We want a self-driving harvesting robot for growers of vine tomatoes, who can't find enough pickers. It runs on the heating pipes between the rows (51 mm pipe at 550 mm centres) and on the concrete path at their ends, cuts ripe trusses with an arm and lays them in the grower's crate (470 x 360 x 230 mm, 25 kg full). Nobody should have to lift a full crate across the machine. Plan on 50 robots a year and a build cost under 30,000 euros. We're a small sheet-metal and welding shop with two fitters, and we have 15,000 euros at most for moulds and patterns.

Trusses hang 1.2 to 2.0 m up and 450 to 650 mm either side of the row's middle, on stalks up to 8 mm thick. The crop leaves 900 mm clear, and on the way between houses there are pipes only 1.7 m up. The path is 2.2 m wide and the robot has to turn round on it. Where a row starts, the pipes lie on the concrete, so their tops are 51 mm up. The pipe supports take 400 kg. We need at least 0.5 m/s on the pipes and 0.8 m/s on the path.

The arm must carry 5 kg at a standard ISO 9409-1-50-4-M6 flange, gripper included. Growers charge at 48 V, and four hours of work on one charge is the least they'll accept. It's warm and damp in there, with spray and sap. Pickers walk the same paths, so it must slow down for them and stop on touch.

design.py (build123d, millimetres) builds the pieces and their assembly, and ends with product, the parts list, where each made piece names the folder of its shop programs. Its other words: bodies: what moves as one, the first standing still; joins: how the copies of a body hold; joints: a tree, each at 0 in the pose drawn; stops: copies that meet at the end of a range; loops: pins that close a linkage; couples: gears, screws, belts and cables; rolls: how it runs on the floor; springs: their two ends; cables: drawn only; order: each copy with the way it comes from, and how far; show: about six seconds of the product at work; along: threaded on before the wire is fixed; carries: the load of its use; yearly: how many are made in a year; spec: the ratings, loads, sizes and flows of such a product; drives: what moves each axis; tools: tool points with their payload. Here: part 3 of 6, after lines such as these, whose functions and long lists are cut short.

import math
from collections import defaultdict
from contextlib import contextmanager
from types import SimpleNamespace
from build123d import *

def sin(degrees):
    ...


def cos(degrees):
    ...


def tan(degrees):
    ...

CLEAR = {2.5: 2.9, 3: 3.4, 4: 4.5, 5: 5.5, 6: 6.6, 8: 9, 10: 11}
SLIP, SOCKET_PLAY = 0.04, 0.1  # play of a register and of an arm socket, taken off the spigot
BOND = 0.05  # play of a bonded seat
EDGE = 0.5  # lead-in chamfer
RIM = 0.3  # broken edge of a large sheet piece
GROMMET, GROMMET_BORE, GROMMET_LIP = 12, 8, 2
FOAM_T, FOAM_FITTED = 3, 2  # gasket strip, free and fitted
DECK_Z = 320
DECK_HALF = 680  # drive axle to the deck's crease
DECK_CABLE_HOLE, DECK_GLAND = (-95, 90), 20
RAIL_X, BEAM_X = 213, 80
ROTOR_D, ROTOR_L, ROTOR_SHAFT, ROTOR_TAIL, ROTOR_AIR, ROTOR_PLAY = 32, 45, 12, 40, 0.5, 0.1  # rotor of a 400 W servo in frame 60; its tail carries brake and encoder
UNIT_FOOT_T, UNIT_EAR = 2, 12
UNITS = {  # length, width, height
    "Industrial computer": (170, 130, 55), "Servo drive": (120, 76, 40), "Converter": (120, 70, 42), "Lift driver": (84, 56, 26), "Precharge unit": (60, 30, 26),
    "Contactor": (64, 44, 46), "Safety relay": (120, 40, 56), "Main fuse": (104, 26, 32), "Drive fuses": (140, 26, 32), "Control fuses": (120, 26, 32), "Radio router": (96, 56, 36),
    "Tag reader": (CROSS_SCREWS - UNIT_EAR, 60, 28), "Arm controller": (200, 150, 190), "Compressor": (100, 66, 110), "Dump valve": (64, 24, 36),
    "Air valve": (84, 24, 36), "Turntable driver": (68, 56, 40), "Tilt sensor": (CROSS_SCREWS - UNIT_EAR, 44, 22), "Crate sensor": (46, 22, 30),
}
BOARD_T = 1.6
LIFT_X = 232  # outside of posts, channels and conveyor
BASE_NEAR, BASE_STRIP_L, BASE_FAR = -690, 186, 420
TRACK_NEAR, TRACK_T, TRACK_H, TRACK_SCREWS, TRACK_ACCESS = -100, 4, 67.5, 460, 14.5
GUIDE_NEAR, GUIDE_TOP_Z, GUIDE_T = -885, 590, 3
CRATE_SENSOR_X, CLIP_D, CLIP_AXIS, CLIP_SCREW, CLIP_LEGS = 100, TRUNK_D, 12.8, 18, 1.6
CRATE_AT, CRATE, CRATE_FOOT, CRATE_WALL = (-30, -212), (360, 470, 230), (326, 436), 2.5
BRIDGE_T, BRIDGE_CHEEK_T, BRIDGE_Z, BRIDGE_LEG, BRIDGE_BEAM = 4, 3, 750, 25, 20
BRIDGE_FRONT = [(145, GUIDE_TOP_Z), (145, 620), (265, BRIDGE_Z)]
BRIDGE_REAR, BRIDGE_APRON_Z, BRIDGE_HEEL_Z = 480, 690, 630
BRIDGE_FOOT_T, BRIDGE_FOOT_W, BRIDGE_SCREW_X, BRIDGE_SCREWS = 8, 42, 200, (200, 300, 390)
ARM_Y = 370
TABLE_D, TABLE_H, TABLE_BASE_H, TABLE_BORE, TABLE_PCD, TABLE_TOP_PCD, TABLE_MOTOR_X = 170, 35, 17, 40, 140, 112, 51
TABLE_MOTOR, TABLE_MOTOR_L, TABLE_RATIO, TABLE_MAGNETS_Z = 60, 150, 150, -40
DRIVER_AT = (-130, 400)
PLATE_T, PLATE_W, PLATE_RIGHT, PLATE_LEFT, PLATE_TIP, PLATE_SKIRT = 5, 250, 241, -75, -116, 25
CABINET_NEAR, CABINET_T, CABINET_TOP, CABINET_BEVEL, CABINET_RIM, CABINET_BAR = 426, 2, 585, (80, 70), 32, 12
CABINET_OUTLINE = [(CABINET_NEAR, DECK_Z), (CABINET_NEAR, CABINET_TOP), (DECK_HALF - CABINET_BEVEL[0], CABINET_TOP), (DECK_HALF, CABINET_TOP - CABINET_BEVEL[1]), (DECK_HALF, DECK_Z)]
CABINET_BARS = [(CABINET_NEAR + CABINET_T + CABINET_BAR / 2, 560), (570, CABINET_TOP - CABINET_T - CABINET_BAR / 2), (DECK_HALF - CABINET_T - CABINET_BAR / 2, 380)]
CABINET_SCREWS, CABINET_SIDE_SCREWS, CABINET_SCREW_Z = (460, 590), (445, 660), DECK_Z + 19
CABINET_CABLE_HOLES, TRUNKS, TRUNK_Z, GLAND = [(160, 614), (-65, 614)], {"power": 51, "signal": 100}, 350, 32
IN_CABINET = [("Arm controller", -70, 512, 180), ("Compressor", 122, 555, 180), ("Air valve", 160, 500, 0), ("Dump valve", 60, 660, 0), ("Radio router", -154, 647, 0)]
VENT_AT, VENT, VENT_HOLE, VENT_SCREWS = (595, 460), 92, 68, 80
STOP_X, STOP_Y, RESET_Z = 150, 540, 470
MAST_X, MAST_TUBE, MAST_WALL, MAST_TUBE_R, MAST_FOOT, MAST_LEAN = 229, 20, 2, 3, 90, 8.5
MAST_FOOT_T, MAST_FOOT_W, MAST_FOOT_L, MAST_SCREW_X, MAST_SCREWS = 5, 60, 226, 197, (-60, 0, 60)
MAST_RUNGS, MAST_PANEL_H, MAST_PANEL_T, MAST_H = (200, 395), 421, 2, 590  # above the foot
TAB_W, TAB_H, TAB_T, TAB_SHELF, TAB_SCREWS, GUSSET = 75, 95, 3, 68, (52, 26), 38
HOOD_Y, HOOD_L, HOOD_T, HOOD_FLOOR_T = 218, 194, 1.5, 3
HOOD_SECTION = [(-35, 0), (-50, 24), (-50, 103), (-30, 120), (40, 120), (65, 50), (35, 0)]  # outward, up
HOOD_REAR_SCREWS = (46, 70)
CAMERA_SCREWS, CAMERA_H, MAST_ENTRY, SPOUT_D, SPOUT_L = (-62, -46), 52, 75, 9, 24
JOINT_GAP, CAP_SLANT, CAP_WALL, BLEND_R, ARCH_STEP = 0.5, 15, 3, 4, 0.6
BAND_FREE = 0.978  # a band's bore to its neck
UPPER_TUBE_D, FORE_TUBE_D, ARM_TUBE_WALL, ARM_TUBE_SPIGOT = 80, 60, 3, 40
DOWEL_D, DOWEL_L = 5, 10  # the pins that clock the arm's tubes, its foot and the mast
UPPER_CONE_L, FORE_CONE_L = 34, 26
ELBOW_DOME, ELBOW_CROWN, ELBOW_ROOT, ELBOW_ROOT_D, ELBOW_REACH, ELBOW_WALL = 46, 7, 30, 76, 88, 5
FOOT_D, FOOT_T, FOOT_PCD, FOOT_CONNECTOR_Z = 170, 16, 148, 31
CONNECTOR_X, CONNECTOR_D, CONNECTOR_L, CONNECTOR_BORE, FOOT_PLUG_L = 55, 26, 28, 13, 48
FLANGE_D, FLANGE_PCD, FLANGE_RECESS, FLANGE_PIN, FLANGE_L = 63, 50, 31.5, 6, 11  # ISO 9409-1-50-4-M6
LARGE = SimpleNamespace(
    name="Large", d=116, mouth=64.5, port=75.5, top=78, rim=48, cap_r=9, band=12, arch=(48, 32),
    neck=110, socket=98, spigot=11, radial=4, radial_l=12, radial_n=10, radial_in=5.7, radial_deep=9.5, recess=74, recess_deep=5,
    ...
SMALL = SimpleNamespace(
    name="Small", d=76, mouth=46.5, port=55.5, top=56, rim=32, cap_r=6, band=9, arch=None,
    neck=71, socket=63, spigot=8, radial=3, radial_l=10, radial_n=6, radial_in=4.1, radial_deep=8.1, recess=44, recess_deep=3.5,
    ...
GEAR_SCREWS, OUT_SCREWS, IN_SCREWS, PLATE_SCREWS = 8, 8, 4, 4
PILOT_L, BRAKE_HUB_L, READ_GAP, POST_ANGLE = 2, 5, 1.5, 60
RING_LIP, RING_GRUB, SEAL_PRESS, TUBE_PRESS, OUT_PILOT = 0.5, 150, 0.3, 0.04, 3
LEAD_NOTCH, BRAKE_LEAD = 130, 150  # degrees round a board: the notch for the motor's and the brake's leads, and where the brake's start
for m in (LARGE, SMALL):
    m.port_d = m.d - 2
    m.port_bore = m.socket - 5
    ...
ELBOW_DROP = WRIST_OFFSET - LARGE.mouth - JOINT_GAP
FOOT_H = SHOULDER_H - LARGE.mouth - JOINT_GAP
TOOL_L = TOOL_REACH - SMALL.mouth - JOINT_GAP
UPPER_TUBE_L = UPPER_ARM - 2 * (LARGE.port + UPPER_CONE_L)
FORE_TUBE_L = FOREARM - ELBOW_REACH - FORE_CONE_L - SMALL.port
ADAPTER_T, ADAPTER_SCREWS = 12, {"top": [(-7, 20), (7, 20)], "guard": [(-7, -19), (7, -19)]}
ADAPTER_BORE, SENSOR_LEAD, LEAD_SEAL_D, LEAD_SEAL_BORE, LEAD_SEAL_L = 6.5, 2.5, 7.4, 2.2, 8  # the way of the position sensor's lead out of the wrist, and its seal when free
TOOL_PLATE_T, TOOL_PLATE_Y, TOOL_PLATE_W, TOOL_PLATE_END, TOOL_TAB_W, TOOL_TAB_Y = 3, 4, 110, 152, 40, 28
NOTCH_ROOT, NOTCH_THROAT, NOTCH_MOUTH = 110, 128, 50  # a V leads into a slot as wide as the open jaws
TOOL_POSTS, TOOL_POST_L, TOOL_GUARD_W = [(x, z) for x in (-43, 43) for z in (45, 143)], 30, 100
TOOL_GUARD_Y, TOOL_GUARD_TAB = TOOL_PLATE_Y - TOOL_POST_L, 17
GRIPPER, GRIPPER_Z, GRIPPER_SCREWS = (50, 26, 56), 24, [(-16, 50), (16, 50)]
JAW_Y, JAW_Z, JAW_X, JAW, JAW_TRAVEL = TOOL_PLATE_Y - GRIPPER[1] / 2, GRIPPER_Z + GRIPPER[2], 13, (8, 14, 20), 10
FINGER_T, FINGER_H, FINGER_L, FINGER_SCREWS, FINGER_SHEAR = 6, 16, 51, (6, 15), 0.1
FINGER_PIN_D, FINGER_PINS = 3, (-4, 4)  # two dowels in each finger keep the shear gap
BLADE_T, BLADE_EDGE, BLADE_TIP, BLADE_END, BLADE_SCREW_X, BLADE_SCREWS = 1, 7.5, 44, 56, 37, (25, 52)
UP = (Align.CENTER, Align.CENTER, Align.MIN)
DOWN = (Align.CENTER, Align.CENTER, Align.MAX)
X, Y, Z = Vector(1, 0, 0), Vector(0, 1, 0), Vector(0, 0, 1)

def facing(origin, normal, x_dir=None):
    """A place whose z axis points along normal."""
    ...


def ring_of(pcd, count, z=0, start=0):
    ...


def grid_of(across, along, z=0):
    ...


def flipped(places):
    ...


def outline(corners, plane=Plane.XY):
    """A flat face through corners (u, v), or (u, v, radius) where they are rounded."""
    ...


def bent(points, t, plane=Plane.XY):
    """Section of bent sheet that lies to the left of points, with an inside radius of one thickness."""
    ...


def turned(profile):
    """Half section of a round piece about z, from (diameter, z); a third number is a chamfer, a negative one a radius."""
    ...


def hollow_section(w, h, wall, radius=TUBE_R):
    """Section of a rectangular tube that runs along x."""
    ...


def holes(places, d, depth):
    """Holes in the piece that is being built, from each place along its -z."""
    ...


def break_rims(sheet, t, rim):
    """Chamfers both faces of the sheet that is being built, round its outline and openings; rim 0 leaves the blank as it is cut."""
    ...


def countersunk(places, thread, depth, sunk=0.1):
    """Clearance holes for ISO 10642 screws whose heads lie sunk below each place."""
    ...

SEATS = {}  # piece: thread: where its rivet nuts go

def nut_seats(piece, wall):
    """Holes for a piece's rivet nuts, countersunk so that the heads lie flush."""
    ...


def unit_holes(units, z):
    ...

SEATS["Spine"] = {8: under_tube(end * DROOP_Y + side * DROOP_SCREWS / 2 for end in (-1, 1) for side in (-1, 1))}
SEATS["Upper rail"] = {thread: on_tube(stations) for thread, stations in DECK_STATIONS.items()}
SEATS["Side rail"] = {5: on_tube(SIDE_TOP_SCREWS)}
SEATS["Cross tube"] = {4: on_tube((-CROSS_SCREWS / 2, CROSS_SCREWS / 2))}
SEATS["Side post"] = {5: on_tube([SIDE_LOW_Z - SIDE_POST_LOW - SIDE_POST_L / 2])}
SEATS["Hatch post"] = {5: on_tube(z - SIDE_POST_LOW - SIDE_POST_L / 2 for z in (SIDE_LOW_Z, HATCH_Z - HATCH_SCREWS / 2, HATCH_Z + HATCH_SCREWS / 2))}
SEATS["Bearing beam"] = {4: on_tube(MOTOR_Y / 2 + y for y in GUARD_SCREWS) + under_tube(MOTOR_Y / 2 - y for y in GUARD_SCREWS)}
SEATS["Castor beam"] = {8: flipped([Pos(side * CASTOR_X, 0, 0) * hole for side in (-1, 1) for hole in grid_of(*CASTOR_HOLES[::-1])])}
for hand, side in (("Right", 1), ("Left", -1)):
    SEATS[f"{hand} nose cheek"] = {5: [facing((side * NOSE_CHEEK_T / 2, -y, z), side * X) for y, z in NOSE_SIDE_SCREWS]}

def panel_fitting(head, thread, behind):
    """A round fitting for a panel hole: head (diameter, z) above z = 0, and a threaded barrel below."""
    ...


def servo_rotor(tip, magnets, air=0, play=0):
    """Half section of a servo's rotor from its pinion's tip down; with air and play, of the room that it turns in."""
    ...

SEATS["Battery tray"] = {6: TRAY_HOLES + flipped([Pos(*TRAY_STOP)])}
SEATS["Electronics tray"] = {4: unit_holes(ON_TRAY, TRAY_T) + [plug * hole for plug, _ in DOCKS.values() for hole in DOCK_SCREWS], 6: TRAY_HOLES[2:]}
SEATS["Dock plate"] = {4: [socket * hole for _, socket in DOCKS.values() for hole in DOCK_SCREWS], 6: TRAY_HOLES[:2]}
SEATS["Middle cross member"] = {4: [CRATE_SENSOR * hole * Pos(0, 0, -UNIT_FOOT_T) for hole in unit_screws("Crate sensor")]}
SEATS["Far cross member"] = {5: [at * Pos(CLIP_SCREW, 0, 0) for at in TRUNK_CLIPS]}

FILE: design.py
def make_crate():
    """Stacking crate with a flanged rim, ribs and a grip at each end."""
    (wide, long, high), (foot_w, foot_l) = CRATE, CRATE_FOOT
    with BuildPart() as crate:
        with BuildSketch():
            RectangleRounded(foot_w, foot_l, 8)
        extrude(amount=high)
        for z, thick, out in ((high - 5, 5, 17), (high - 38, 3, 11), (38, 3, 6), (8, 3, 6)):
            with BuildSketch(Plane.XY.offset(z)):
                RectangleRounded(foot_w + 2 * out, foot_l + 2 * out, 8)
            extrude(amount=thick)
        for plane, half, ribs in ((Plane.YZ, foot_l / 2, (-155, -100, 100, 155)), (Plane.XZ, foot_w / 2, (-205, -150, -75, 0, 75, 150, 205))):
            rib = [(half + 5, 9), (half + 14, high - 4), (-half - 14, high - 4), (-half - 5, 9)]
            extrude([outline(rib, plane.offset(at)) for at in ribs], 1.5, both=True)
        for end in (-1, 1):  # the plain panel under each grip, between two splayed ribs
            wall = Plane.XZ.offset(end * foot_l / 2)
            extrude(outline([(-62, 8), (62, 8), (54, high - 4), (-54, high - 4)], wall), 10, dir=-end * Y)
            extrude(outline([(-59, 0), (59, 0), (52, high - 30), (-52, high - 30)], wall), 20, dir=-end * Y, mode=Mode.SUBTRACT)
        with Locations((0, 0, high - 4)):
            Box(100, long - 3, 26, align=DOWN)
        with BuildSketch(Plane.XY.offset(4)):
            RectangleRounded(foot_w - 2 * CRATE_WALL, foot_l - 2 * CRATE_WALL, 6)
        extrude(amount=high, mode=Mode.SUBTRACT)
    return crate.part


# ======== Bridge and turntable
TABLE_SCREWS = ring_of(TABLE_PCD, 4, 0, 45)
TABLE_TOP_SCREWS = ring_of(TABLE_TOP_PCD, 4)
FOOT_SCREWS = ring_of(FOOT_PCD, 4, 0, 45)
DRIVER_SCREWS = [Pos(*DRIVER_AT, BRIDGE_Z) * Rot(0, 0, 90) * Pos(side * (UNITS["Turntable driver"][0] + UNIT_EAR) / 2, 0, 0) for side in (-1, 1)]


def make_bridge_top(rim=RIM):
    half = LIFT_X - BRIDGE_CHEEK_T
    (toe_y, toe_z), knee, brow = BRIDGE_FRONT
    rise = Vector(0, brow[0] - knee[0], brow[1] - knee[1]).normalized()
    with BuildPart() as top:
        extrude(bent([(BRIDGE_REAR, BRIDGE_APRON_Z), (BRIDGE_REAR, BRIDGE_Z), brow, knee, (toe_y, toe_z + 0.5)], BRIDGE_T, Plane.YZ), half, both=True)
        with BuildSketch(Plane(Vector(0, *brow) - rise * BRIDGE_BEAM / rise.Z, X, X.cross(rise))):  # opening between the legs
            Rectangle(2 * (LIFT_X - BRIDGE_LEG), 250, align=(Align.CENTER, Align.MAX))
        extrude(amount=40, both=True, mode=Mode.SUBTRACT)
        with BuildSketch(Plane.XY.offset(BRIDGE_Z)):  # for the table's motor and the cables
            with Locations((TABLE_MOTOR_X / 2, ARM_Y)):
                RectangleRounded(TABLE_MOTOR_X + TABLE_MOTOR + 2, TABLE_MOTOR + 2, 10)
        extrude(amount=-BRIDGE_T, mode=Mode.SUBTRACT)
        holes([Pos(0, ARM_Y, BRIDGE_Z) * hole for hole in TABLE_SCREWS], CLEAR[8], BRIDGE_T + 1)
        holes(DRIVER_SCREWS, CLEAR[4], BRIDGE_T + 1)
        holes([Pos(side * BRIDGE_SCREW_X, y, BRIDGE_Z) for side in (-1, 1) for y in BRIDGE_SCREWS[1:]], TRACK_ACCESS, BRIDGE_T + 1)  # the way to the feet's screws
        break_rims(top, BRIDGE_T, rim)
    return top.part


def make_bridge_cheek(rim=RIM):
    toe, knee, brow = BRIDGE_FRONT
    with BuildPart() as cheek:
        extrude(outline([toe, (*knee, 2 * BRIDGE_T), (*brow, 2 * BRIDGE_T), (BRIDGE_REAR, BRIDGE_Z, 2 * BRIDGE_T), (BRIDGE_REAR, BRIDGE_HEEL_Z, 8), (BASE_FAR, GUIDE_TOP_Z)], Plane.YZ), BRIDGE_CHEEK_T / 2, both=True)
        break_rims(cheek, BRIDGE_CHEEK_T, rim)
    return cheek.part


BRIDGE_FOOT_X = LIFT_X - BRIDGE_CHEEK_T - BRIDGE_FOOT_W / 2


def make_bridge_foot():
    with BuildPart() as foot:
        extrude(outline([(-BRIDGE_FOOT_W / 2, 165), (BRIDGE_FOOT_W / 2, 165), (BRIDGE_FOOT_W / 2, BASE_FAR - 5), (-BRIDGE_FOOT_W / 2, BASE_FAR - 5)]), BRIDGE_FOOT_T / 2, both=True)
        holes([Pos(BRIDGE_SCREW_X - BRIDGE_FOOT_X, y, BRIDGE_FOOT_T / 2) for y in BRIDGE_SCREWS], CLEAR[8], BRIDGE_FOOT_T + 1)
    return foot.part


TABLE_MOTOR_AXIS = Pos(TABLE_MOTOR_X, 0, 0)


def make_turntable():
    """Fixed part of the hollow rotary table, with its servo hanging below."""
    with BuildPart() as table:
        revolve(turned([(TABLE_BORE, 0), (TABLE_D, 0, 1), (TABLE_D, TABLE_BASE_H, EDGE), (80, TABLE_BASE_H), (80, TABLE_H - 6), (TABLE_BORE, TABLE_H - 6)]), Axis.Z)
        with BuildSketch():
            with Locations((TABLE_MOTOR_X, 0)):
                RectangleRounded(TABLE_MOTOR, TABLE_MOTOR, 12)
        extrude(amount=-TABLE_MOTOR_L)
        holes(flipped(TABLE_SCREWS), 8, 14)
        revolve(TABLE_MOTOR_AXIS * servo_rotor(TABLE_BASE_H, TABLE_MAGNETS_Z, ROTOR_AIR, ROTOR_PLAY), Axis(TABLE_MOTOR_AXIS), mode=Mode.SUBTRACT)
    return table.part


def make_turntable_rotor():
    """It drives the output ring through the table's gear stages, whose wheels are left out"""
    with BuildPart() as rotor:
        revolve(servo_rotor(TABLE_BASE_H, TABLE_MAGNETS_Z), Axis.Z)
    return rotor.part


def make_turntable_output():
    low = TABLE_BASE_H + 0.3
    with BuildPart() as output:
        revolve(turned([(80.2, low), (TABLE_D, low, EDGE), (TABLE_D, TABLE_H, 1), (TABLE_BORE, TABLE_H), (TABLE_BORE, TABLE_H - 5.7), (80.2, TABLE_H - 5.7)]), Axis.Z)
        holes([Pos(0, 0, TABLE_H) * hole for hole in FOOT_SCREWS], 8, 16)
        holes([Pos(0, 0, TABLE_H) * hole for hole in TABLE_TOP_SCREWS], 5, 10)
    return output.part


MAST_HOLES = [Pos(MAST_SCREW_X, y, 0) for y in MAST_SCREWS]
MAST_DOWELS = [Pos(MAST_SCREW_X, side * (MAST_SCREWS[-1] + 18), 0) for side in (-1, 1)]
FOOT_DOWELS = ring_of(FOOT_PCD, 2)


def make_turntable_plate(rim=RIM):
    """Its top is z = 0 and the table's axis is z."""
    half, flat = PLATE_W / 2, PLATE_W / 2 - 2 * PLATE_T - 2
    with BuildPart() as plate:
        extrude(bent([(half, -PLATE_SKIRT), (half, 0), (-half, 0), (-half, -PLATE_SKIRT)], PLATE_T, Plane.YZ.offset(PLATE_LEFT)), PLATE_RIGHT - PLATE_LEFT)
        extrude(outline([(PLATE_LEFT, -flat), (PLATE_LEFT, flat), (PLATE_TIP, 60, 30), (PLATE_TIP, -60, 30)]), -PLATE_T)
        holes([Pos()], TABLE_BORE, PLATE_T + 1)
        holes(FOOT_SCREWS, CLEAR[8], PLATE_T + 1)
        holes(MAST_HOLES, CLEAR[6], PLATE_T + 1)
        holes(FOOT_DOWELS + MAST_DOWELS, DOWEL_D + 0.1, PLATE_T + 1)
        countersunk(TABLE_TOP_SCREWS, 5, PLATE_T + 1)
        break_rims(plate, PLATE_T, rim)
    return plate.part


# ======== Mast and hoods
MAST_POST_L = (MAST_H - 2 * TAB_T) / cos(MAST_LEAN)
MAST_HALF = MAST_TUBE / 2 / cos(MAST_LEAN)  # half a post, measured level
TAB_Y = MAST_FOOT + MAST_HALF + MAST_H * tan(MAST_LEAN)  # the post's outer face at the shelf


def make_mast_foot():
    with BuildPart() as foot:
        with BuildSketch():
            with Locations((PLATE_RIGHT - MAST_FOOT_W / 2, 0)):
                RectangleRounded(MAST_FOOT_W, MAST_FOOT_L, 3)
        extrude(amount=MAST_FOOT_T)
        holes([Pos(0, 0, MAST_FOOT_T) * hole for hole in MAST_HOLES], CLEAR[6], MAST_FOOT_T + 1)
        holes([Pos(0, 0, MAST_FOOT_T) * hole for hole in MAST_DOWELS], DOWEL_D, MAST_FOOT_T + 1)
    return foot.part


MAST_LEAD = facing((MAST_ENTRY, -MAST_TUBE / 2, 0), -Y)


def make_mast_post():
    with BuildPart() as post:
        extrude(hollow_section(MAST_TUBE, MAST_TUBE, MAST_WALL, MAST_TUBE_R).moved(Pos(-10, 0, 0)), MAST_POST_L + 10)
        split(bisect_by=Plane((0, 0, 0), z_dir=(cos(MAST_LEAN), -sin(MAST_LEAN), 0)))
        holes([MAST_LEAD], GROMMET, MAST_WALL + 1)
    return post.part


def make_grommet():
    lip, flange, wall = GROMMET_LIP, GROMMET + 2 * GROMMET_LIP, -MAST_WALL
    with BuildPart() as grommet:
        revolve(turned([(GROMMET_BORE, lip, 0.6), (flange, lip, 0.8), (flange, 0), (GROMMET, 0), (GROMMET, wall), (flange, wall, 0.4), (flange, wall - lip, 0.8), (GROMMET_BORE, wall - lip, 0.6)]), Axis.Z)
    return grommet.part


def make_mast_plug():
    """Closes a post; its spout takes the camera's lead into the hood."""
    with BuildPart() as plug:
        for side, corner, high in ((MAST_TUBE - 2 * MAST_WALL - 0.3, MAST_TUBE_R - MAST_WALL, -10), (MAST_TUBE - 1, MAST_TUBE_R, 2)):
            with BuildSketch():
                RectangleRounded(side, side, corner)
            extrude(amount=high)
        Cylinder(SPOUT_D / 2, SPOUT_L, align=UP)
        Hole(SPOUT_D / 2 - 1.5)
    return plug.part


def rung_half(height):
    return MAST_FOOT - MAST_HALF + height * tan(MAST_LEAN)


def mast_rung(height):
    with BuildPart() as rung:
        extrude(hollow_section(MAST_TUBE, MAST_TUBE, MAST_WALL, MAST_TUBE_R), rung_half(height) + 10, both=True)
        for end in (-1, 1):
            split(bisect_by=Plane((end * rung_half(height), 0, 0), z_dir=(-end * cos(MAST_LEAN), 0, sin(MAST_LEAN))))
    return rung.part


def make_lower_mast_rung():
    return mast_rung(MAST_RUNGS[0])

def make_upper_mast_rung():
    return mast_rung(MAST_RUNGS[1])


def make_mast_panel(rim=RIM):
    top = MAST_FOOT + 4 + MAST_PANEL_H * tan(MAST_LEAN)
    with BuildPart() as panel:
        extrude(outline([(-MAST_FOOT - 4, 0), (MAST_FOOT + 4, 0), (top, MAST_PANEL_H, 4), (-top, MAST_PANEL_H, 4)], Plane.YZ), MAST_PANEL_T)
        break_rims(panel, MAST_PANEL_T, rim)
    return panel.part


def make_mast_gusset():
    with BuildPart() as gusset:
        extrude(outline([(0, 0), (0, 50), (-4, 50), (-GUSSET + 4, 4), (-GUSSET + 4, 0)], Plane.XZ), TAB_T / 2, both=True)
    return gusset.part


TAB_HOLES = [Pos(0, HOOD_Y - TAB_Y, 0) * hole for hole in grid_of(*TAB_SCREWS)]


def make_hood_tab():
    """Welded on a post's outer face; the shelf's top is z = 0."""
    down = Vector(0, -sin(MAST_LEAN), -cos(MAST_LEAN))
    with BuildPart() as tab:
        extrude(bent([(TAB_SHELF, 0), (0, 0), (TAB_H * down.Y, TAB_H * down.Z)], TAB_T, Plane.YZ), TAB_W / 2, both=True)
        fillet(tab.edges().filter_by(lambda e: abs(e.length - TAB_T) < 0.01), 10)
        holes(TAB_HOLES, CLEAR[5], TAB_T + 1)
    return tab.part


def make_tab_gusset():
    """Its corner lies in the tab's bend."""
    back = -tan(MAST_LEAN)
    with BuildPart() as gusset:
        extrude(outline([(5, 0), (GUSSET, 0), (GUSSET, -4), (GUSSET * back + 4, -GUSSET), (GUSSET * back, -GUSSET), (5 * back, -5)], Plane.YZ), TAB_T / 2, both=True)
    return gusset.part


def make_hood():
    foot, knee = (Vector(0, *corner) for corner in HOOD_SECTION[:2])
    with BuildPart() as hood:
        extrude(bent(HOOD_SECTION[::-1], HOOD_T, Plane.YZ), HOOD_L / 2, both=True)
        with BuildSketch(Plane(foot, knee - foot, X.cross(knee - foot))):  # notch for the mast plug's spout
            SlotOverall(36, SPOUT_D + 3)
        extrude(amount=HOOD_T + 0.5, both=True, mode=Mode.SUBTRACT)
    return hood.part


HOOD_FLOOR_W = 2 * HOOD_SECTION[-1][0] - 2.6
SEATS["Hood floor"] = {5: flipped(grid_of(*TAB_SCREWS))}


def make_hood_floor():
    with BuildPart() as floor:
        Box(HOOD_L, HOOD_FLOOR_W, HOOD_FLOOR_T, align=UP)
        nut_seats("Hood floor", HOOD_FLOOR_T)
        holes([Pos(x, 0, HOOD_FLOOR_T) for x in CAMERA_SCREWS + HOOD_REAR_SCREWS], CLEAR[4], HOOD_FLOOR_T + 1)
    return floor.part


def make_hood_back():
    first, *corners, last = HOOD_SECTION
    with BuildPart() as back:
        extrude(outline([first, *((*corner, 2 * HOOD_T) for corner in corners), last], Plane.YZ), HOOD_T / 2, both=True)
    return back.part


CAMERA_THREADS = flipped([Pos(x, 0, 0) for x in CAMERA_SCREWS])


def make_fruit_camera():
    """On its foot, looking toward -x."""
    with BuildPart() as camera:
        with Locations((sum(CAMERA_SCREWS) / 2, 0, 0)):
            Box(30, 16, 12, align=UP)
        extrude(outline([(-62, 12), (-46, 12), (-5, CAMERA_H - 20), (-35, CAMERA_H - 20)], Plane.XZ), 8, both=True)
        with Locations((-10, 0, CAMERA_H)):
            Box(60, 44, 44)
        with Locations(facing((-40, 0, CAMERA_H), -X)):
            Cylinder(16, 30, align=UP)
        with Locations(facing((-70, 0, CAMERA_H), -X)):
            Cylinder(19, 14, align=UP)
        holes([facing((-84, 0, CAMERA_H), -X)], 30, 3)
        holes(CAMERA_THREADS, 4, 9)
    return camera.part


# ======== Cabinet
CABINET_X = LIFT_X - CABINET_T
CABINET_SIDE_HOLES = [*CABINET_BARS, *((y, CABINET_SCREW_Z) for y in CABINET_SIDE_SCREWS)]
STOP_SEAT = Pos(STOP_X, STOP_Y, CABINET_TOP)
RESET_SEAT, RELEASE_SEAT = (facing((side * STOP_X, DECK_HALF, RESET_Z), Y) for side in (-1, 1))
ANTENNA_SEAT = facing((0, DECK_HALF - CABINET_BEVEL[0] / 2, CABINET_TOP - CABINET_BEVEL[1] / 2), (0, *CABINET_BEVEL[::-1]), X)
TRUNK_HOLES = [facing((x, CABINET_NEAR, TRUNK_Z), -Y, Z) for x in TRUNKS.values()]
CABINET_STUDS = unit_holes(IN_CABINET, 0)
SEATS["Cabinet floor"] = {4: [facing((side * CABINET_X, y, CABINET_SCREW_Z - DECK_Z), side * X) for side in (-1, 1) for y in CABINET_SIDE_SCREWS]}


def make_cabinet_floor():
    near, far = CABINET_NEAR + CABINET_T + 1, DECK_HALF - CABINET_T - 1
    with BuildPart() as floor:
        extrude(bent([(-CABINET_X, CABINET_RIM), (-CABINET_X, 0), (CABINET_X, 0), (CABINET_X, CABINET_RIM)], CABINET_T, Plane.XZ.offset(-far)), far - near)
        holes([Pos(side * RAIL_X, y, CABINET_T) for side in (-1, 1) for y in CABINET_SCREWS], CLEAR[6] + 1, CABINET_T + 1)
        holes([Pos(x, y, CABINET_T) for x, y in CABINET_CABLE_HOLES], GLAND + 14, CABINET_T + 1)  # round the deck's glands
        holes(flipped(CABINET_STUDS), 4, CABINET_T + 1)
        nut_seats("Cabinet floor", CABINET_T)
    return floor.part


def make_cabinet_shell(rim=RIM):
    with BuildPart() as shell:
        extrude(bent(CABINET_OUTLINE[::-1], CABINET_T, Plane.YZ), CABINET_X, both=True)
        holes([STOP_SEAT, RESET_SEAT, RELEASE_SEAT], 22.5, CABINET_T + 1)
        holes([ANTENNA_SEAT], 12.5, CABINET_T + 1)
        holes(TRUNK_HOLES, GLAND + 0.5, CABINET_T + 1)
        break_rims(shell, CABINET_T, rim)
    return shell.part


def cable_gland(thread, bore):
    flats, high = thread + 4, thread + 3
    with BuildPart() as gland:
        add(panel_fitting([(flats - 1, 0), (flats - 1, high, -thread / 5), (0, high)], thread, 9))
        with BuildSketch():
            RegularPolygon(flats / 2, 6, major_radius=False)
        extrude(amount=thread / 4)
        holes([Pos(0, 0, high)], bore, high + 10)
    return gland.part


def make_cabinet_gland():
    return cable_gland(GLAND, CLIP_D + 1)


def make_deck_gland():
    return cable_gland(DECK_GLAND, 6.5)


def make_cabinet_bar():
    with BuildPart() as bar:
        Box(2 * CABINET_X, CABINET_BAR, CABINET_BAR)
        holes([facing(end * CABINET_X * X, end * X) for end in (-1, 1)], 4, 14)
    return bar.part


def make_cabinet_side(rim=RIM):
    first, *corners, last = CABINET_OUTLINE
    vent = facing((CABINET_T / 2, *VENT_AT), X, Y)
    with BuildPart() as side:
        extrude(outline([first, *((*corner, 2 * CABINET_T) for corner in corners), last], Plane.YZ), CABINET_T / 2, both=True)
        holes([facing((CABINET_T / 2, y, z), X) for y, z in CABINET_SIDE_HOLES], CLEAR[4] + 0.5, CABINET_T + 1)
        holes([vent], VENT_HOLE, CABINET_T + 1)
        holes([vent * hole for hole in grid_of(VENT_SCREWS, VENT_SCREWS)], CLEAR[4], CABINET_T + 1)
        break_rims(side, CABINET_T, rim)
    return side.part


VENT_T, FAN_DEEP = 8, 24


def make_outlet_filter():
    """Louvres that shed water; the mat behind them is left out"""
    with BuildPart() as grille:
        with BuildSketch():
            RectangleRounded(VENT, VENT, 5)
        extrude(amount=VENT_T)
        chamfer(grille.edges().group_by(Axis.Z)[-1], 1)
        Box(VENT_HOLE, VENT_HOLE + 4, 3, align=UP, mode=Mode.SUBTRACT)
        with Locations((0, 0, VENT_T - 2.5)):
            with GridLocations(0, 8.5, 1, 8):
                Box(VENT_HOLE - 2, 5.5, 10, rotation=(30, 0, 0), mode=Mode.SUBTRACT)
        with Locations((0, -1.4, VENT_T)):
            with GridLocations(0, 8.5, 1, 9):
                Box(VENT_HOLE - 2, 1.6, 2, align=UP)
        holes(grid_of(VENT_SCREWS, VENT_SCREWS, VENT_T), CLEAR[4], VENT_T + 1)
    return grille.part


def make_filter_fan():
    """The same louvres over a fan that blows inward; its blades are left out"""
    with BuildPart() as fan:
        add(make_outlet_filter())
        with BuildSketch():
            Rectangle(VENT_HOLE + 1, VENT_HOLE + 5)
            Circle(VENT_HOLE / 2 - 3, mode=Mode.SUBTRACT)
        extrude(amount=1)
        revolve(turned([(VENT_HOLE - 6, 0), (VENT_HOLE - 2, 0), (VENT_HOLE - 2, -FAN_DEEP), (VENT_HOLE - 6, -FAN_DEEP)]), Axis.Z)
        with Locations((0, 0, -FAN_DEEP)):
            Cylinder(13, FAN_DEEP - 5, align=UP)
            with PolarLocations(0, 2, angular_range=180):
                Box(VENT_HOLE - 4, 3, 3, align=UP)
    return fan.part


# ======== Arm: a socket has its mouth at z = 0 and opens toward +z; a spigot lies in it, held by radial screws under a band
RADIAL_SUNK = 0.4


def radial_places(m, d):
    """On a socket or spigot of that diameter, facing outward."""
    return [Rot(0, 0, 360 * (k + 0.5) / m.radial_n) * facing((d / 2, 0, -m.radial_in), X) for k in range(m.radial_n)]


def socket_section(m, outside):
    """From the socket's floor over its mouth and the band's neck to the shoulder."""
    return [(m.socket, -m.spigot), (m.socket, 0, EDGE), (m.neck, 0, EDGE), (m.neck, -m.band), (outside, -m.band)]


def side_port(m):
    return Pos(m.port, 0, 0) * Rot(0, 90, 0)


def rim_of(m, above=0):
    """The slanted face between housing and cap."""
    return Pos(0, 0, m.rim) * Rot(0, -CAP_SLANT, 0) * Pos(0, 0, above)


def gear_screws(m, z):
    return ring_of(m.gear_pcd, GEAR_SCREWS, z, 180 / GEAR_SCREWS)


def plate_screws(m, z):
    return ring_of(m.plate_pcd, PLATE_SCREWS, z, 45)


def posts(m, z):
    return ring_of(m.post_pcd, 3, z, POST_ANGLE)


def brake_screws(m, z):
    return ring_of(m.brake_pcd, 3, z)


def lead_hole(m, z):
    """Where the motor's leads pass the bearing plate."""
    return Rot(0, 0, 90) * Pos((m.brake_d + m.waist) / 4, 0, z)


def arched_lands(m, stock):
    """A low cast land on each flank, from the mouth up to an arch."""
    radius, high = m.arch
    with BuildPart() as lands:
        for side in (-1, 1):
            with Locations(facing((0, side * m.d / 4, high - radius - m.mouth), side * Y, -Z)):
                Cone(radius, radius - 3, m.d / 3, align=UP)
        with Locations((0, 0, -m.mouth - stock)):
            Cylinder(m.d / 2 + ARCH_STEP, m.mouth, align=UP, mode=Mode.INTERSECT)
    return lands.part


def housing_body(m, stock=0):
    """Barrel and side port, with stock on the three open ends."""
    with BuildPart() as body:
        with Locations((0, 0, -m.mouth - stock)):
            Cylinder(m.d / 2, m.mouth + m.top + 2 * stock, rotation=(0, 0, 180), align=UP)
        with Locations(Rot(0, 90, 0)):
            Cylinder(m.port_d / 2, m.port + stock, align=UP)
        fillet(body.edges().filter_by(GeomType.BSPLINE), BLEND_R)
        if m.arch:
            add(arched_lands(m, stock))
        split(bisect_by=Plane(rim_of(m, stock)), keep=Keep.BOTTOM)
    return body.part


def port_room(m, beyond=0):
    """The cored hollow of the side port, down to the barrel's wall."""
    with BuildPart() as room:
        with Locations(Rot(0, 90, 0)):
            Cylinder(m.port_bore / 2, m.port + beyond, align=UP)
        Cylinder(m.d / 2 - 1, 2 * m.d, rotation=(0, 0, 180), mode=Mode.SUBTRACT)
        fillet(room.edges().filter_by(GeomType.BSPLINE), 2)
    return room.part


def housing_bore(m):
    """(diameter, z) from the mouth to the bearing plate's shoulder."""
    gear_end, stack_end = m.gear_top + 2, m.stack_z + m.stack
    return [(m.pocket, -m.mouth, EDGE), (m.pocket, m.seat), (m.gear_d + SLIP, m.seat, EDGE), (m.gear_d + SLIP, gear_end), (m.stator + BOND, gear_end, EDGE),
            (m.stator + BOND, stack_end), (m.waist, stack_end), (m.waist, m.plate_z)]


def make_joint_housing(m):
    port = side_port(m)
    with BuildPart() as housing:
        add(housing_body(m))
        add(port_room(m, 1), mode=Mode.SUBTRACT)
        revolve(turned([(0, -m.mouth), (m.pocket + 2 * EDGE, -m.mouth), (m.pocket, EDGE - m.mouth), *housing_bore(m)[1:], (m.room, m.plate_z), (m.room, m.top), (0, m.top)]), Axis.Z, mode=Mode.SUBTRACT)
        for cut in ([(0, -m.spigot), (m.socket, -m.spigot), (m.socket, -EDGE), (m.socket + 2 * EDGE, 0), (0, 0)], [(m.neck, -m.band), (m.d + 2, -m.band), (m.d + 2, 0), (m.neck, 0)]):
            revolve(turned(cut).moved(port), Axis.X, mode=Mode.SUBTRACT)
        countersunk([port * hole for hole in radial_places(m, m.neck)], m.radial, (m.neck - m.socket) / 2 + 1, RADIAL_SUNK)
        holes([facing((m.d / 2, 0, m.window_z), X)], m.window, (m.d - m.room) / 2 + 3)
        holes(flipped(gear_screws(m, m.seat)), m.gear_screw, m.gear_screw_l - m.gear_t + 3)
        holes(plate_screws(m, m.plate_z), m.plate_screw, m.plate_screw_l - m.plate_t + 3)
    return housing.part


def make_joint_band(m):
    """Stretched over the radial screws."""
    bore = round(BAND_FREE * m.neck, 1)
    with BuildPart() as band:
        revolve(turned([(bore, 0.1 - m.band), (m.d - 0.5, 0.1 - m.band, -0.8), (m.d - 0.5, -0.1, -0.8), (bore, -0.1)]), Axis.Z)
    return band.part


def make_joint_seal(m):
    """Pressed into the housing's mouth; its lip runs on the face of the socket that turns there."""
    low, outside, tip = 0.5 - m.mouth, m.pocket + SEAL_PRESS, -m.mouth - JOINT_GAP - SEAL_PRESS
    with BuildPart() as seal:
        revolve(turned([(m.seal_bore, low + m.seal_w), (outside, low + m.seal_w, EDGE), (outside, low), (outside - 3, low), (outside - 3, low + 1.5), (m.seal_bore + 1.6, low + 1.5),
                        (m.seal_bore + 5, tip + SEAL_PRESS), (m.seal_bore + 4, tip), (m.seal_bore, low + 1.2)]), Axis.Z)
    return seal.part


def make_cap_gasket(m):
    with BuildPart() as gasket:
        with BuildSketch():
            for d, mode in ((m.d - 1, Mode.ADD), (m.room + 1, Mode.SUBTRACT)):
                Ellipse(d / 2 / cos(CAP_SLANT), d / 2, mode=mode)
        extrude(amount=FOAM_T)
    return gasket.part


CAP_SCREW_L, CAP_FLOOR = 8, 3


def make_joint_cap(m):
    low, inner = m.rim - m.d * tan(CAP_SLANT), m.d - 2 * CAP_WALL
    with BuildPart() as cap:
        revolve(turned([(inner, low), (m.d, low), (m.d - 2, m.top, -m.cap_r), (0, m.top), (0, m.top - CAP_WALL), (inner - 2, m.top - CAP_WALL, CAP_WALL - m.cap_r)]), Axis.Z)
        with Locations(*posts(m, m.boss_z)):
            Cylinder(4.5, m.top - m.boss_z - 1.5, align=UP)
        split(bisect_by=Plane(rim_of(m, FOAM_FITTED)))
        holes(posts(m, m.top), 6.2, m.top - m.boss_z - CAP_FLOOR)
        holes(posts(m, m.top), CLEAR[3], m.top - m.boss_z + 1)
    return cap.part


def make_reducer_housing(m):
    """Circular spline and outer race of a hat-type strain wave unit."""
    flange, low, cavity = m.seat - m.gear_t, m.out_z + 1, m.seat - 2
    with BuildPart() as case:
        revolve(turned([(m.out_d + 0.4, low), (m.gear_d, low, EDGE), (m.gear_d, flange), (m.gear_flange, flange, EDGE), (m.gear_flange, m.seat, EDGE), (m.gear_d, m.seat),
                        (m.gear_d, m.gear_top, 1), (m.in_bore + 6.4, m.gear_top), (m.in_bore + 6.4, cavity), (m.out_d + 0.4, cavity)]), Axis.Z)
        holes(gear_screws(m, m.seat), CLEAR[m.gear_screw], m.gear_t)
    return case.part


def out_threads(m):
    return flipped(ring_of(m.out_pcd, OUT_SCREWS, m.out_z))


def make_reducer_output(m):
    top = m.seat - 2.2
    with BuildPart() as output:
        revolve(turned([(m.in_bore + 6.4, m.out_z, EDGE), (m.out_d, m.out_z, EDGE), (m.out_d, top), (m.in_bore + 6.4, top)]), Axis.Z)
        holes(out_threads(m), m.out_screw, 9.5)
    return output.part


def in_threads(m):
    return ring_of(m.in_pcd, IN_SCREWS, m.in_z)


def make_wave_generator(m):
    """Hollow input shaft of the unit; its flange carries the rotor shaft."""
    low, hub = m.out_z + 4, m.gear_top + 0.3
    with BuildPart() as shaft:
        revolve(turned([(m.in_bore, low), (m.in_bore + 6, low), (m.in_bore + 6, hub), (m.in_d, hub), (m.in_d, m.in_z), (m.in_bore, m.in_z, EDGE)]), Axis.Z)
        holes(in_threads(m), m.in_screw, m.in_z - hub + 0.1)
    return shaft.part


def make_output_flange(m):
    floor, d = m.flange_z + m.recess_deep, m.socket - SOCKET_PLAY
    face, pilot = m.flange_z + m.spigot, m.in_bore + 6.4 - SLIP
    with BuildPart() as flange:
        revolve(turned([(m.recess, m.flange_z, EDGE), (d, m.flange_z, EDGE), (d, face, EDGE), (m.out_d, face), (m.out_d, m.out_z, EDGE), (pilot, m.out_z), (pilot, m.out_z + OUT_PILOT, EDGE),
                        (m.tube_foot, m.out_z + OUT_PILOT, 0.3), (m.tube_foot, floor, 0.3), (m.recess, floor)]), Axis.Z)
        holes(ring_of(m.out_pcd, OUT_SCREWS, m.out_z), CLEAR[m.out_screw], m.out_z - floor + 0.1)
        holes([Pos(0, 0, face) * hole for hole in radial_places(m, d)], m.radial, m.radial_deep)
    return flange.part


def make_cable_tube(m):
    """Pressed into the output flange up to its shoulder; its tip runs in a bearing in the rotor shaft, next to the encoder ring."""
    floor, bore, foot, tip = m.flange_z + m.recess_deep, m.tube - 2 * m.tube_wall, m.tube_foot + TUBE_PRESS, m.tube_tip - 0.01
    seat, neck = m.out_z + OUT_PILOT - floor, m.tip_z - 1 - floor
    with BuildPart() as tube:
        revolve(turned([(bore, 0, 0.3), (foot, 0, 0.3), (foot, seat), (m.tube, seat), (m.tube, neck, EDGE), (tip, neck), (tip, m.tube_l, 0.3), (bore, m.tube_l, 0.3)]), Axis.Z)
    return tube.part


def make_stator_stack(m):
    with BuildPart() as stack:
        with BuildSketch(Plane.XY.offset(m.stack_z)):
            Circle(m.stator / 2)
            Circle(m.air / 2, mode=Mode.SUBTRACT)
            with PolarLocations(m.air / 2, 18):
                Rectangle(2.4, 1.2, mode=Mode.SUBTRACT)
        extrude(amount=m.stack)
    return stack.part


def make_stator_coils(m):
    """The end windings on one face of the stack."""
    outer, inner = m.stator - 2 * m.coil_rim, m.air + 2.6
    with BuildPart() as coils:
        revolve(turned([(inner, 0), (outer, 0), (outer, m.coil, 0.3 * m.coil), (inner, m.coil, 0.3 * m.coil)]), Axis.Z)
        with Locations((0, 0, m.coil)):
            with PolarLocations((outer + inner) / 4, 18):
                Box((outer - inner) / 2 + 2, 1, 1.5 * m.coil, mode=Mode.SUBTRACT)
    return coils.part


def make_motor_rotor(m):
    outer = m.air / 2 - 0.6
    with BuildPart() as rotor:
        with BuildSketch(Plane.XY.offset(m.stack_z - 2)):
            Circle(outer)
            Circle(m.rotor_bore / 2, mode=Mode.SUBTRACT)
            with PolarLocations(outer, 20):
                Rectangle(4, 0.5, mode=Mode.SUBTRACT)  # between the magnets
        extrude(amount=m.stack + 4)
    return rotor.part


def shaft_end(m):
    return m.wheel_top - RING_LIP


def make_rotor_shaft(m):
    pilot, flange, seat, hub = m.in_bore - SLIP, m.in_z + m.in_t, m.stack_z - 2, m.stack_z + m.stack + 2
    shoulder, rotor, race, journal_d = m.rotor_bore + 2.5, m.rotor_bore - 0.03, m.plate_z - PILOT_L, m.shaft - 0.01
    with BuildPart() as shaft:
        revolve(turned([(m.shaft_bore, m.in_z - PILOT_L), (pilot, m.in_z - PILOT_L, 0.3), (pilot, m.in_z), (m.in_d, m.in_z, 0.3), (m.in_d, flange, 0.3), (shoulder, flange), (shoulder, seat),
                        (rotor, seat), (rotor, hub, EDGE), (m.shaft + 2.8, hub), (m.shaft + 2.8, race), (journal_d, race), (journal_d, shaft_end(m), EDGE),
                        (m.tip_race, shaft_end(m), 0.3), (m.tip_race, m.tip_z), (m.shaft_bore, m.tip_z)]), Axis.Z)
        holes([Pos(0, 0, m.in_t) * hole for hole in in_threads(m)], CLEAR[m.in_screw], m.in_t + 0.1)
    return shaft.part


WAVE_WASHER_T = 1


def make_bearing_plate(m):
    low, top, pilot = m.plate_z - PILOT_L, m.brake_z, m.waist - SLIP
    lip = low + m.race_w + WAVE_WASHER_T
    with BuildPart() as plate:
        revolve(turned([(m.race, low, EDGE), (pilot, low, EDGE), (pilot, m.plate_z), (m.room - 1, m.plate_z, EDGE), (m.room - 1, top, EDGE), (m.race - 4, top), (m.race - 4, lip), (m.race, lip)]), Axis.Z)
        holes(plate_screws(m, top), CLEAR[m.plate_screw], m.plate_t + PILOT_L + 1)
        holes(posts(m, top), 3, m.plate_t + PILOT_L + 1)
        holes(brake_screws(m, top), m.brake_screw, m.plate_t + PILOT_L + 1)
        holes([lead_hole(m, top)], m.lead + 1.2, m.plate_t + PILOT_L + 1)
    return plate.part


def make_lead_sleeve(m):
    """Lines the hole for the motor's leads."""
    with BuildPart() as sleeve:
        Cylinder(m.lead / 2 + 0.7, m.plate_t, align=DOWN)
        Hole(m.lead / 2 + 0.1)
    return sleeve.part


def bearing_ring(bore, outside, width, inner):
    """The balls are drawn as a ridge on the inner ring"""
    seat, ridge = bore if inner else outside, min(1.5, (outside - bore) / 6)
    land, middle = bore + 0.32 * (outside - bore) + (0 if inner else 0.1), width / 2
    with BuildPart() as ring:
        revolve(turned([(seat, 0, ridge / 5), (land, 0), (land, middle - ridge), (land + 2 * ridge, middle), (land, middle + ridge), (land, width), (seat, width, ridge / 5)]), Axis.Z)
    return ring.part


def make_bearing_inner_ring(m):
    return bearing_ring(m.shaft, m.race, m.race_w, True)


def make_bearing_outer_ring(m):
    return bearing_ring(m.shaft, m.race, m.race_w, False)


def make_tube_bearing_inner_ring(m):
    return bearing_ring(m.tube_tip, m.tip_race, m.tip_w, True)


def make_tube_bearing_outer_ring(m):
    return bearing_ring(m.tube_tip, m.tip_race, m.tip_w, False)


def make_wave_washer(m):
    with BuildPart() as washer:
        revolve(turned([(m.race - 5, 0), (m.race - 0.5, 0), (m.race - 0.5, WAVE_WASHER_T), (m.race - 5, WAVE_WASHER_T)]), Axis.Z)
    return washer.part


def make_brake(m):
    """Coil, armature and counter plate, with the disc's room between them."""
    hub, disc, room = m.shaft + 8.4, m.brake_pcd - 7, m.brake_h - 4.5
    with BuildPart() as brake:
        revolve(turned([(hub, 0), (m.brake_d, 0, EDGE), (m.brake_d, m.brake_h, EDGE), (hub, m.brake_h), (hub, room + 2.4), (disc + 1, room + 2.4), (disc + 1, room), (hub, room)]), Axis.Z)
        holes(brake_screws(m, m.brake_h), CLEAR[m.brake_screw], m.brake_h + 1)
    return brake.part


def brake_grub(m):
    return facing((-m.shaft / 2 - 4, 0, m.brake_h + BRAKE_HUB_L / 2), -X)


def make_brake_disc(m):
    hub, disc, room, top = m.shaft + 8, m.brake_pcd - 7, m.brake_h - 4.3, m.brake_h + BRAKE_HUB_L
    with BuildPart() as rotor:
        revolve(turned([(m.shaft, 3, 0.3), (hub, 3), (hub, room), (disc, room), (disc, room + 2), (hub, room + 2), (hub, top), (m.shaft, top)]), Axis.Z)
        holes([brake_grub(m)], 3, 6)
    return rotor.part


def ring_grub(m, high):
    return Rot(0, 0, RING_GRUB) * facing((m.ring_d / 2, 0, (high - RING_LIP) / 2), X)


def encoder_hub(m, seat, bore, high):
    """Slips over the end of a shaft as far as its lip; a set screw holds it."""
    with BuildPart() as ring:
        revolve(turned([(seat, 0, 0.3), (m.ring_d, 0), (m.ring_d, high), (bore, high), (bore, high - RING_LIP), (seat, high - RING_LIP)]), Axis.Z)
        holes([ring_grub(m, high)], 3, (m.ring_d - seat) / 2 + 1)
    return ring.part


def make_motor_encoder_ring(m):
    """An optical code wheel: it has no field that could reach the output's sensor. Its lip shuts the tube's bearing in."""
    return encoder_hub(m, m.shaft + 0.02, m.shaft_bore, m.wheel_top - m.wheel_z)


def make_output_encoder_ring(m):
    return encoder_hub(m, m.tube_tip, m.tube - 2 * m.tube_wall + 0.6, m.ring_t)


def window_line(m):
    """x + z of the cable that slants down through the window."""
    return (m.d + m.room) / 4 + m.window_z


def board_notches(m):
    """Angle, width and depth of the notches that bring the bus, and the motor's and brake's leads, up to the sockets on top."""
    return [(0, m.notch, m.notch_deep), (LEAD_NOTCH, m.notch - 2, m.lead + 1.5)]


def make_drive_board(m):
    with BuildPart() as board:
        with BuildSketch():
            Circle(m.board_d / 2)
            for angle, wide, deep in board_notches(m):
                with PolarLocations(m.board_d / 2, 1, angle):
                    RectangleRounded(2 * deep, wide, 1.5, mode=Mode.SUBTRACT)
        extrude(amount=BOARD_T)
        holes([Pos(0, 0, BOARD_T)], m.tube_tip + 2, BOARD_T + 1)
        holes(posts(m, BOARD_T), 3.2, BOARD_T + 1)
    return board.part


FOOT_CONNECTOR = facing((CONNECTOR_X, 0, FOOT_CONNECTOR_Z - FOOT_H), X, Y)


def make_arm_foot():
    m, under = LARGE, -FOOT_H
    with BuildPart() as foot:
        revolve(turned([(m.port_bore, under, EDGE), (m.port_bore, -m.spigot), *socket_section(m, m.port_d), (m.port_d, under + FOOT_T, -3), (FOOT_D, under + FOOT_T, 2), (FOOT_D, under, 1)]), Axis.Z)
        holes([Pos(0, 0, under + FOOT_T) * hole for hole in FOOT_SCREWS], CLEAR[8], FOOT_T + 1)
        countersunk(radial_places(m, m.neck), m.radial, (m.neck - m.socket) / 2 + 1, RADIAL_SUNK)
        holes([Pos(0, 0, under + FOOT_T) * hole for hole in FOOT_DOWELS], DOWEL_D, FOOT_T + 1)
        holes([FOOT_CONNECTOR * Pos(0, 0, 10)], CONNECTOR_D + 1, 10)
        holes([FOOT_CONNECTOR], 20, 14)
    return foot.part


def make_foot_connector():
    """Takes the mast's cables and the air hoses out of the foot; it turns clear of the flange."""
    with BuildPart() as connector:
        add(panel_fitting([(CONNECTOR_D, 0), (CONNECTOR_D, CONNECTOR_L, 1), (0, CONNECTOR_L)], 20, 9))
        with Locations((0, 0, CONNECTOR_L)):
            with GridLocations(CONNECTOR_D + 2, 0, 2, 1):
                Box(4, CONNECTOR_D, 14, align=DOWN, mode=Mode.SUBTRACT)  # spanner flats
        holes([Pos(0, 0, CONNECTOR_L)], 20, 11)
        holes([Pos(0, 0, CONNECTOR_L)], CONNECTOR_BORE, CONNECTOR_L + 10)
    return connector.part


def make_foot_plug():
    with BuildPart() as plug:
        add(panel_fitting([(22, 0), (22, 8), (25, 8), (25, 26, 1), (21, 26), (21, FOOT_PLUG_L, 2), (0, FOOT_PLUG_L)], 20, 9))
        with BuildSketch():
            RegularPolygon(24 / 2, 6, major_radius=False)
        extrude(amount=5)
        holes([Pos(0, 0, FOOT_PLUG_L)], CONNECTOR_BORE, FOOT_PLUG_L + 10)
    return plug.part


def cross_pins(tube_d, z):
    """On a tube's outside, facing outward, parallel to the joints' axes."""
    return [facing((side * tube_d / 2, 0, z), side * X) for side in (-1, 1)]


def tube_register(tube_d):
    return tube_d - 2 * ARM_TUBE_WALL - 0.2


def arm_cone(m, tube_d, length):
    """Joins an arm tube to a side port: spigot, shoulder, cone and the tube's register."""
    d, register, tip = m.socket - SOCKET_PLAY, tube_register(tube_d), 0.3 - m.spigot
    bore = min(register - 6, m.recess)
    with BuildPart() as cone:
        revolve(turned([(m.recess, tip, EDGE), (d, tip, EDGE), (d, 0), (m.port_d, 0, EDGE), (m.port_d, 4), (tube_d, length), (register, length), (register, length + ARM_TUBE_SPIGOT, EDGE),
                        (bore, length + ARM_TUBE_SPIGOT), (bore, length - 10), (m.recess, length - 20)]), Axis.Z)
        holes(radial_places(m, d), m.radial, m.radial_deep)
        holes(cross_pins(tube_d, length + ARM_TUBE_SPIGOT / 2), DOWEL_D, DOWEL_L + 1)
    return cone.part


def make_upper_arm_cone():
    return arm_cone(LARGE, UPPER_TUBE_D, UPPER_CONE_L)


def make_forearm_cone():
    return arm_cone(SMALL, FORE_TUBE_D, FORE_CONE_L)


def arm_tube(d, length):
    with BuildPart() as tube:
        Cylinder(d / 2, length, align=UP)
        Hole(d / 2 - ARM_TUBE_WALL)
        holes(cross_pins(d, ARM_TUBE_SPIGOT / 2) + cross_pins(d, length - ARM_TUBE_SPIGOT / 2), DOWEL_D, DOWEL_L + 1)
    return tube.part


def make_upper_arm_tube():
    return arm_tube(UPPER_TUBE_D, UPPER_TUBE_L)


def make_forearm_tube():
    return arm_tube(FORE_TUBE_D, FORE_TUBE_L)


ELBOW_BRANCH = Pos(0, 0, -ELBOW_DROP) * Rot(0, 90, 0)
ELBOW_BORE = FORE_TUBE_D - 2 * ARM_TUBE_WALL - 12


def elbow_body(stock=0):
    """A dome on the third joint's output, with a branch toward the wrist."""
    bottom = -ELBOW_DROP - ELBOW_DOME
    with BuildPart() as body:
        revolve(turned([(0, stock), (LARGE.port_d, stock), (LARGE.port_d, bottom + ELBOW_CROWN, -40), (0, bottom)]).rotate(Axis.Z, 180), Axis.Z)
        revolve(turned([(0, ELBOW_ROOT), (ELBOW_ROOT_D, ELBOW_ROOT), (FORE_TUBE_D, ELBOW_REACH), (FORE_TUBE_D, ELBOW_REACH + ARM_TUBE_SPIGOT + stock), (0, ELBOW_REACH + ARM_TUBE_SPIGOT + stock)]).moved(ELBOW_BRANCH), Axis((0, 0, -ELBOW_DROP), X))
        fillet(body.edges().filter_by(GeomType.BSPLINE), BLEND_R)
    return body.part


def elbow_room(beyond):
    m, bottom, inner = LARGE, ELBOW_WALL - ELBOW_DROP - ELBOW_DOME, LARGE.port_d - 2 * ELBOW_WALL
    with BuildPart() as room:
        revolve(turned([(0, beyond), (m.port_bore, beyond), (m.port_bore, -m.band - 2), (inner, -m.band - 14), (inner, bottom + ELBOW_CROWN - 0.6, ELBOW_WALL - 40), (0, bottom)]).rotate(Axis.Z, 180), Axis.Z)
        root, end = ELBOW_ROOT_D - 2 * ELBOW_WALL - 1, ELBOW_REACH + ARM_TUBE_SPIGOT + beyond
        revolve(turned([(0, 0), (root, 0), (root, ELBOW_ROOT), (ELBOW_BORE, ELBOW_REACH - 2), (ELBOW_BORE, end), (0, end)]).moved(ELBOW_BRANCH), Axis((0, 0, -ELBOW_DROP), X))
    return room.part


def make_elbow():
    m, register, end = LARGE, tube_register(FORE_TUBE_D), ELBOW_REACH + ARM_TUBE_SPIGOT
    with BuildPart() as elbow:
        add(elbow_body())
        add(elbow_room(1), mode=Mode.SUBTRACT)
        for cut in ([(0, -m.spigot), (m.socket, -m.spigot), (m.socket, -EDGE), (m.socket + 2 * EDGE, 0), (0, 0)], [(m.neck, -m.band), (m.d + 2, -m.band), (m.d + 2, 0), (m.neck, 0)]):
            revolve(turned(cut), Axis.Z, mode=Mode.SUBTRACT)
        revolve(turned([(register, ELBOW_REACH), (FORE_TUBE_D + 2, ELBOW_REACH), (FORE_TUBE_D + 2, end), (register, end)]).moved(ELBOW_BRANCH), Axis((0, 0, -ELBOW_DROP), X), mode=Mode.SUBTRACT)
        countersunk(radial_places(m, m.neck), m.radial, (m.neck - m.socket) / 2 + 1, RADIAL_SUNK)
        holes([ELBOW_BRANCH * hole for hole in cross_pins(FORE_TUBE_D, end - ARM_TUBE_SPIGOT / 2)], DOWEL_D, DOWEL_L + 1)
    return elbow.part


TOOL_FACE = facing((0, 0, -TOOL_L), -Z, -Y)
TOOL_SCREWS = ring_of(FLANGE_PCD, 4, 0, 45)
TOOL_PIN = Pos(0, -FLANGE_PCD / 2, 0)
TOOL_SOCKET = TOOL_FACE * facing((0, SMALL.port_d / 2, -26), Y)


def make_tool_flange():
    m, face = SMALL, -TOOL_L
    with BuildPart() as flange:
        revolve(turned([(FLANGE_RECESS, face, EDGE), (FLANGE_RECESS, face + 6), (14, face + 6), (14, face + 18), (m.port_bore, face + 18), (m.port_bore, -m.spigot), *socket_section(m, m.port_d),
                        (m.port_d, face + FLANGE_L, 2), (FLANGE_D, face + FLANGE_L), (FLANGE_D, face, EDGE)]), Axis.Z)
        countersunk(radial_places(m, m.neck), m.radial, (m.neck - m.socket) / 2 + 1, RADIAL_SUNK)
        holes([TOOL_FACE * hole for hole in TOOL_SCREWS], 6, 14)
        holes([TOOL_FACE * TOOL_PIN], FLANGE_PIN, 8)
        holes([TOOL_SOCKET], 8, 10)
    return flange.part


def make_tool_socket():
    """For the lead of another tool; its cap is on."""
    return panel_fitting([(10, 0), (10, 5, 1), (0, 5)], 8, 7)


# ======== Gripper
ADAPTER_FLOOR = 5.5


def make_gripper_adapter():
    pilot = FLANGE_RECESS - SLIP
    top = Pos(0, 0, ADAPTER_T)
    with BuildPart() as adapter:
        revolve(turned([(0, -4), (pilot, -4, EDGE), (pilot, 0), (FLANGE_D, 0, EDGE), (FLANGE_D, ADAPTER_T, EDGE), (0, ADAPTER_T)]), Axis.Z)
        holes([top * hole for hole in TOOL_SCREWS], CLEAR[6], ADAPTER_T + 1)
        holes([top * hole for hole in TOOL_SCREWS], 10.5, ADAPTER_T - ADAPTER_FLOOR)
        holes([top * TOOL_PIN], FLANGE_PIN + 0.1, ADAPTER_T + 1)
        holes([top], ADAPTER_BORE, ADAPTER_T + 5)
        holes([top * Pos(x, y, 0) for pair in ADAPTER_SCREWS.values() for x, y in pair], 4, ADAPTER_T + 5)
    return adapter.part


def make_lead_seal():
    """Shuts the adapter's bore round the sensor's lead; its ribs are drawn as a plain sleeve"""
    with BuildPart() as seal:
        Cylinder(LEAD_SEAL_D / 2, LEAD_SEAL_L, align=DOWN)
        Hole(LEAD_SEAL_BORE / 2)
    return seal.part


def from_above(points, y):
    return [facing((x, y, z), Y) for x, z in points]


def stalk_plate(width, start):
    """Outline of a gripper plate, with a notch that seats the stalk between the pads."""
    end = TOOL_PLATE_END
    half = [(width / 2, start, 5), (width / 2, end, 4), (NOTCH_MOUTH / 2, end, 4), (JAW_TRAVEL, NOTCH_THROAT, 8), (JAW_TRAVEL, NOTCH_ROOT, 2)]
    return half + [(-x, *rest) for x, *rest in half[::-1]]


PLATE_START = ADAPTER_T + 3 * TOOL_PLATE_T + 2

def tab_holes(plate):
    return [Pos(x, y, ADAPTER_T + TOOL_PLATE_T) for x, y in ADAPTER_SCREWS[plate]]


def make_gripper_top_plate():
    with BuildPart() as plate:
        extrude(bent([(TOOL_PLATE_Y, PLATE_START + 1), (TOOL_PLATE_Y, ADAPTER_T), (TOOL_TAB_Y, ADAPTER_T)], TOOL_PLATE_T, Plane.YZ), TOOL_TAB_W / 2, both=True)
        extrude(outline(stalk_plate(TOOL_PLATE_W, PLATE_START), Plane.XZ.offset(-TOOL_PLATE_Y - TOOL_PLATE_T)), TOOL_PLATE_T)
        holes(from_above(TOOL_POSTS + GRIPPER_SCREWS, TOOL_PLATE_Y + TOOL_PLATE_T), CLEAR[4], TOOL_PLATE_T + 1)
        holes(from_above([(BLADE_SCREW_X, JAW_Z + z) for z in BLADE_SCREWS], TOOL_PLATE_Y + TOOL_PLATE_T), 7, TOOL_PLATE_T + 1)  # the way to the blade's screws
        holes(tab_holes("top"), CLEAR[4], TOOL_PLATE_T + 1)
    return plate.part


def make_gripper_guard():
    """With the top plate and the posts it makes a box round the jaws."""
    under = TOOL_GUARD_Y - TOOL_PLATE_T
    with BuildPart() as guard:
        extrude(bent([(under, PLATE_START + 1), (under, ADAPTER_T), (under + TOOL_GUARD_TAB, ADAPTER_T)], TOOL_PLATE_T, Plane.YZ), TOOL_TAB_W / 2, both=True)
        extrude(outline(stalk_plate(TOOL_GUARD_W, PLATE_START), Plane.XZ.offset(-TOOL_GUARD_Y)), TOOL_PLATE_T)
        holes(from_above(TOOL_POSTS, TOOL_GUARD_Y), CLEAR[4], TOOL_PLATE_T + 1)
        holes(tab_holes("guard"), CLEAR[4], TOOL_PLATE_T + 1)
    return guard.part


AIR_PORTS = [facing((-GRIPPER[0] / 2, JAW_Y + dy, z), -X) for dy, z in ((6, 32), (-5, 60))]
JAW_FOOT, PINION_R = 5, 3


def make_air_gripper():
    with BuildPart() as body:
        with Locations((0, JAW_Y, GRIPPER_Z)):
            Box(*GRIPPER, align=UP)
        chamfer(body.edges().filter_by(Axis.Z), 2)
        with Locations((0, JAW_Y, JAW_Z - 2)):  # the jaws' guideway
            Box(2 * (JAW_X + JAW[0]) + 0.2, JAW[1] + 4.2, JAW_FOOT + 0.2, align=DOWN, mode=Mode.SUBTRACT)
            Box(2 * (JAW_X + JAW[0]) + 0.2, JAW[1] + 0.2, 2, align=UP, mode=Mode.SUBTRACT)
        with Locations(*AIR_PORTS):
            Cylinder(4, 10, align=UP)  # push-in fittings
        holes(from_above(GRIPPER_SCREWS, TOOL_PLATE_Y), 4, 9)
    return body.part


JAW_THREADS = [facing((JAW_X + JAW[0], 0, z), X) for z in FINGER_SCREWS]
JAW_PINS = [facing((JAW_X + JAW[0], y, sum(FINGER_SCREWS) / 2), X) for y in FINGER_PINS]


def make_gripper_jaw():
    with BuildPart() as jaw:
        with Locations((JAW_X + JAW[0] / 2, 0, -2.1)):
            Box(JAW[0], JAW[1], JAW[2] + 2.1, align=UP)
        with Locations((JAW_X + JAW[0], PINION_R + 0.1, -2.1)):
            Box(JAW_X + JAW[0] + 3, JAW[1] / 2 + 1.9 - PINION_R, JAW_FOOT, align=(Align.MAX, Align.MIN, Align.MAX))  # its rack
        holes(JAW_THREADS, 4, JAW[0] + 1)
        holes(JAW_PINS, FINGER_PIN_D + 0.02, DOWEL_L / 2 + 1)
    return jaw.part


def make_gripper_pinion():
    with BuildPart() as pinion:
        with Locations((0, 0, -2.2)):
            Cylinder(PINION_R, JAW_FOOT - 0.1, align=DOWN)
    return pinion.part


FINGER_TOP = FINGER_H / 2 + FINGER_SHEAR  # turned over for the other side, the anvil's top lies just under the blade
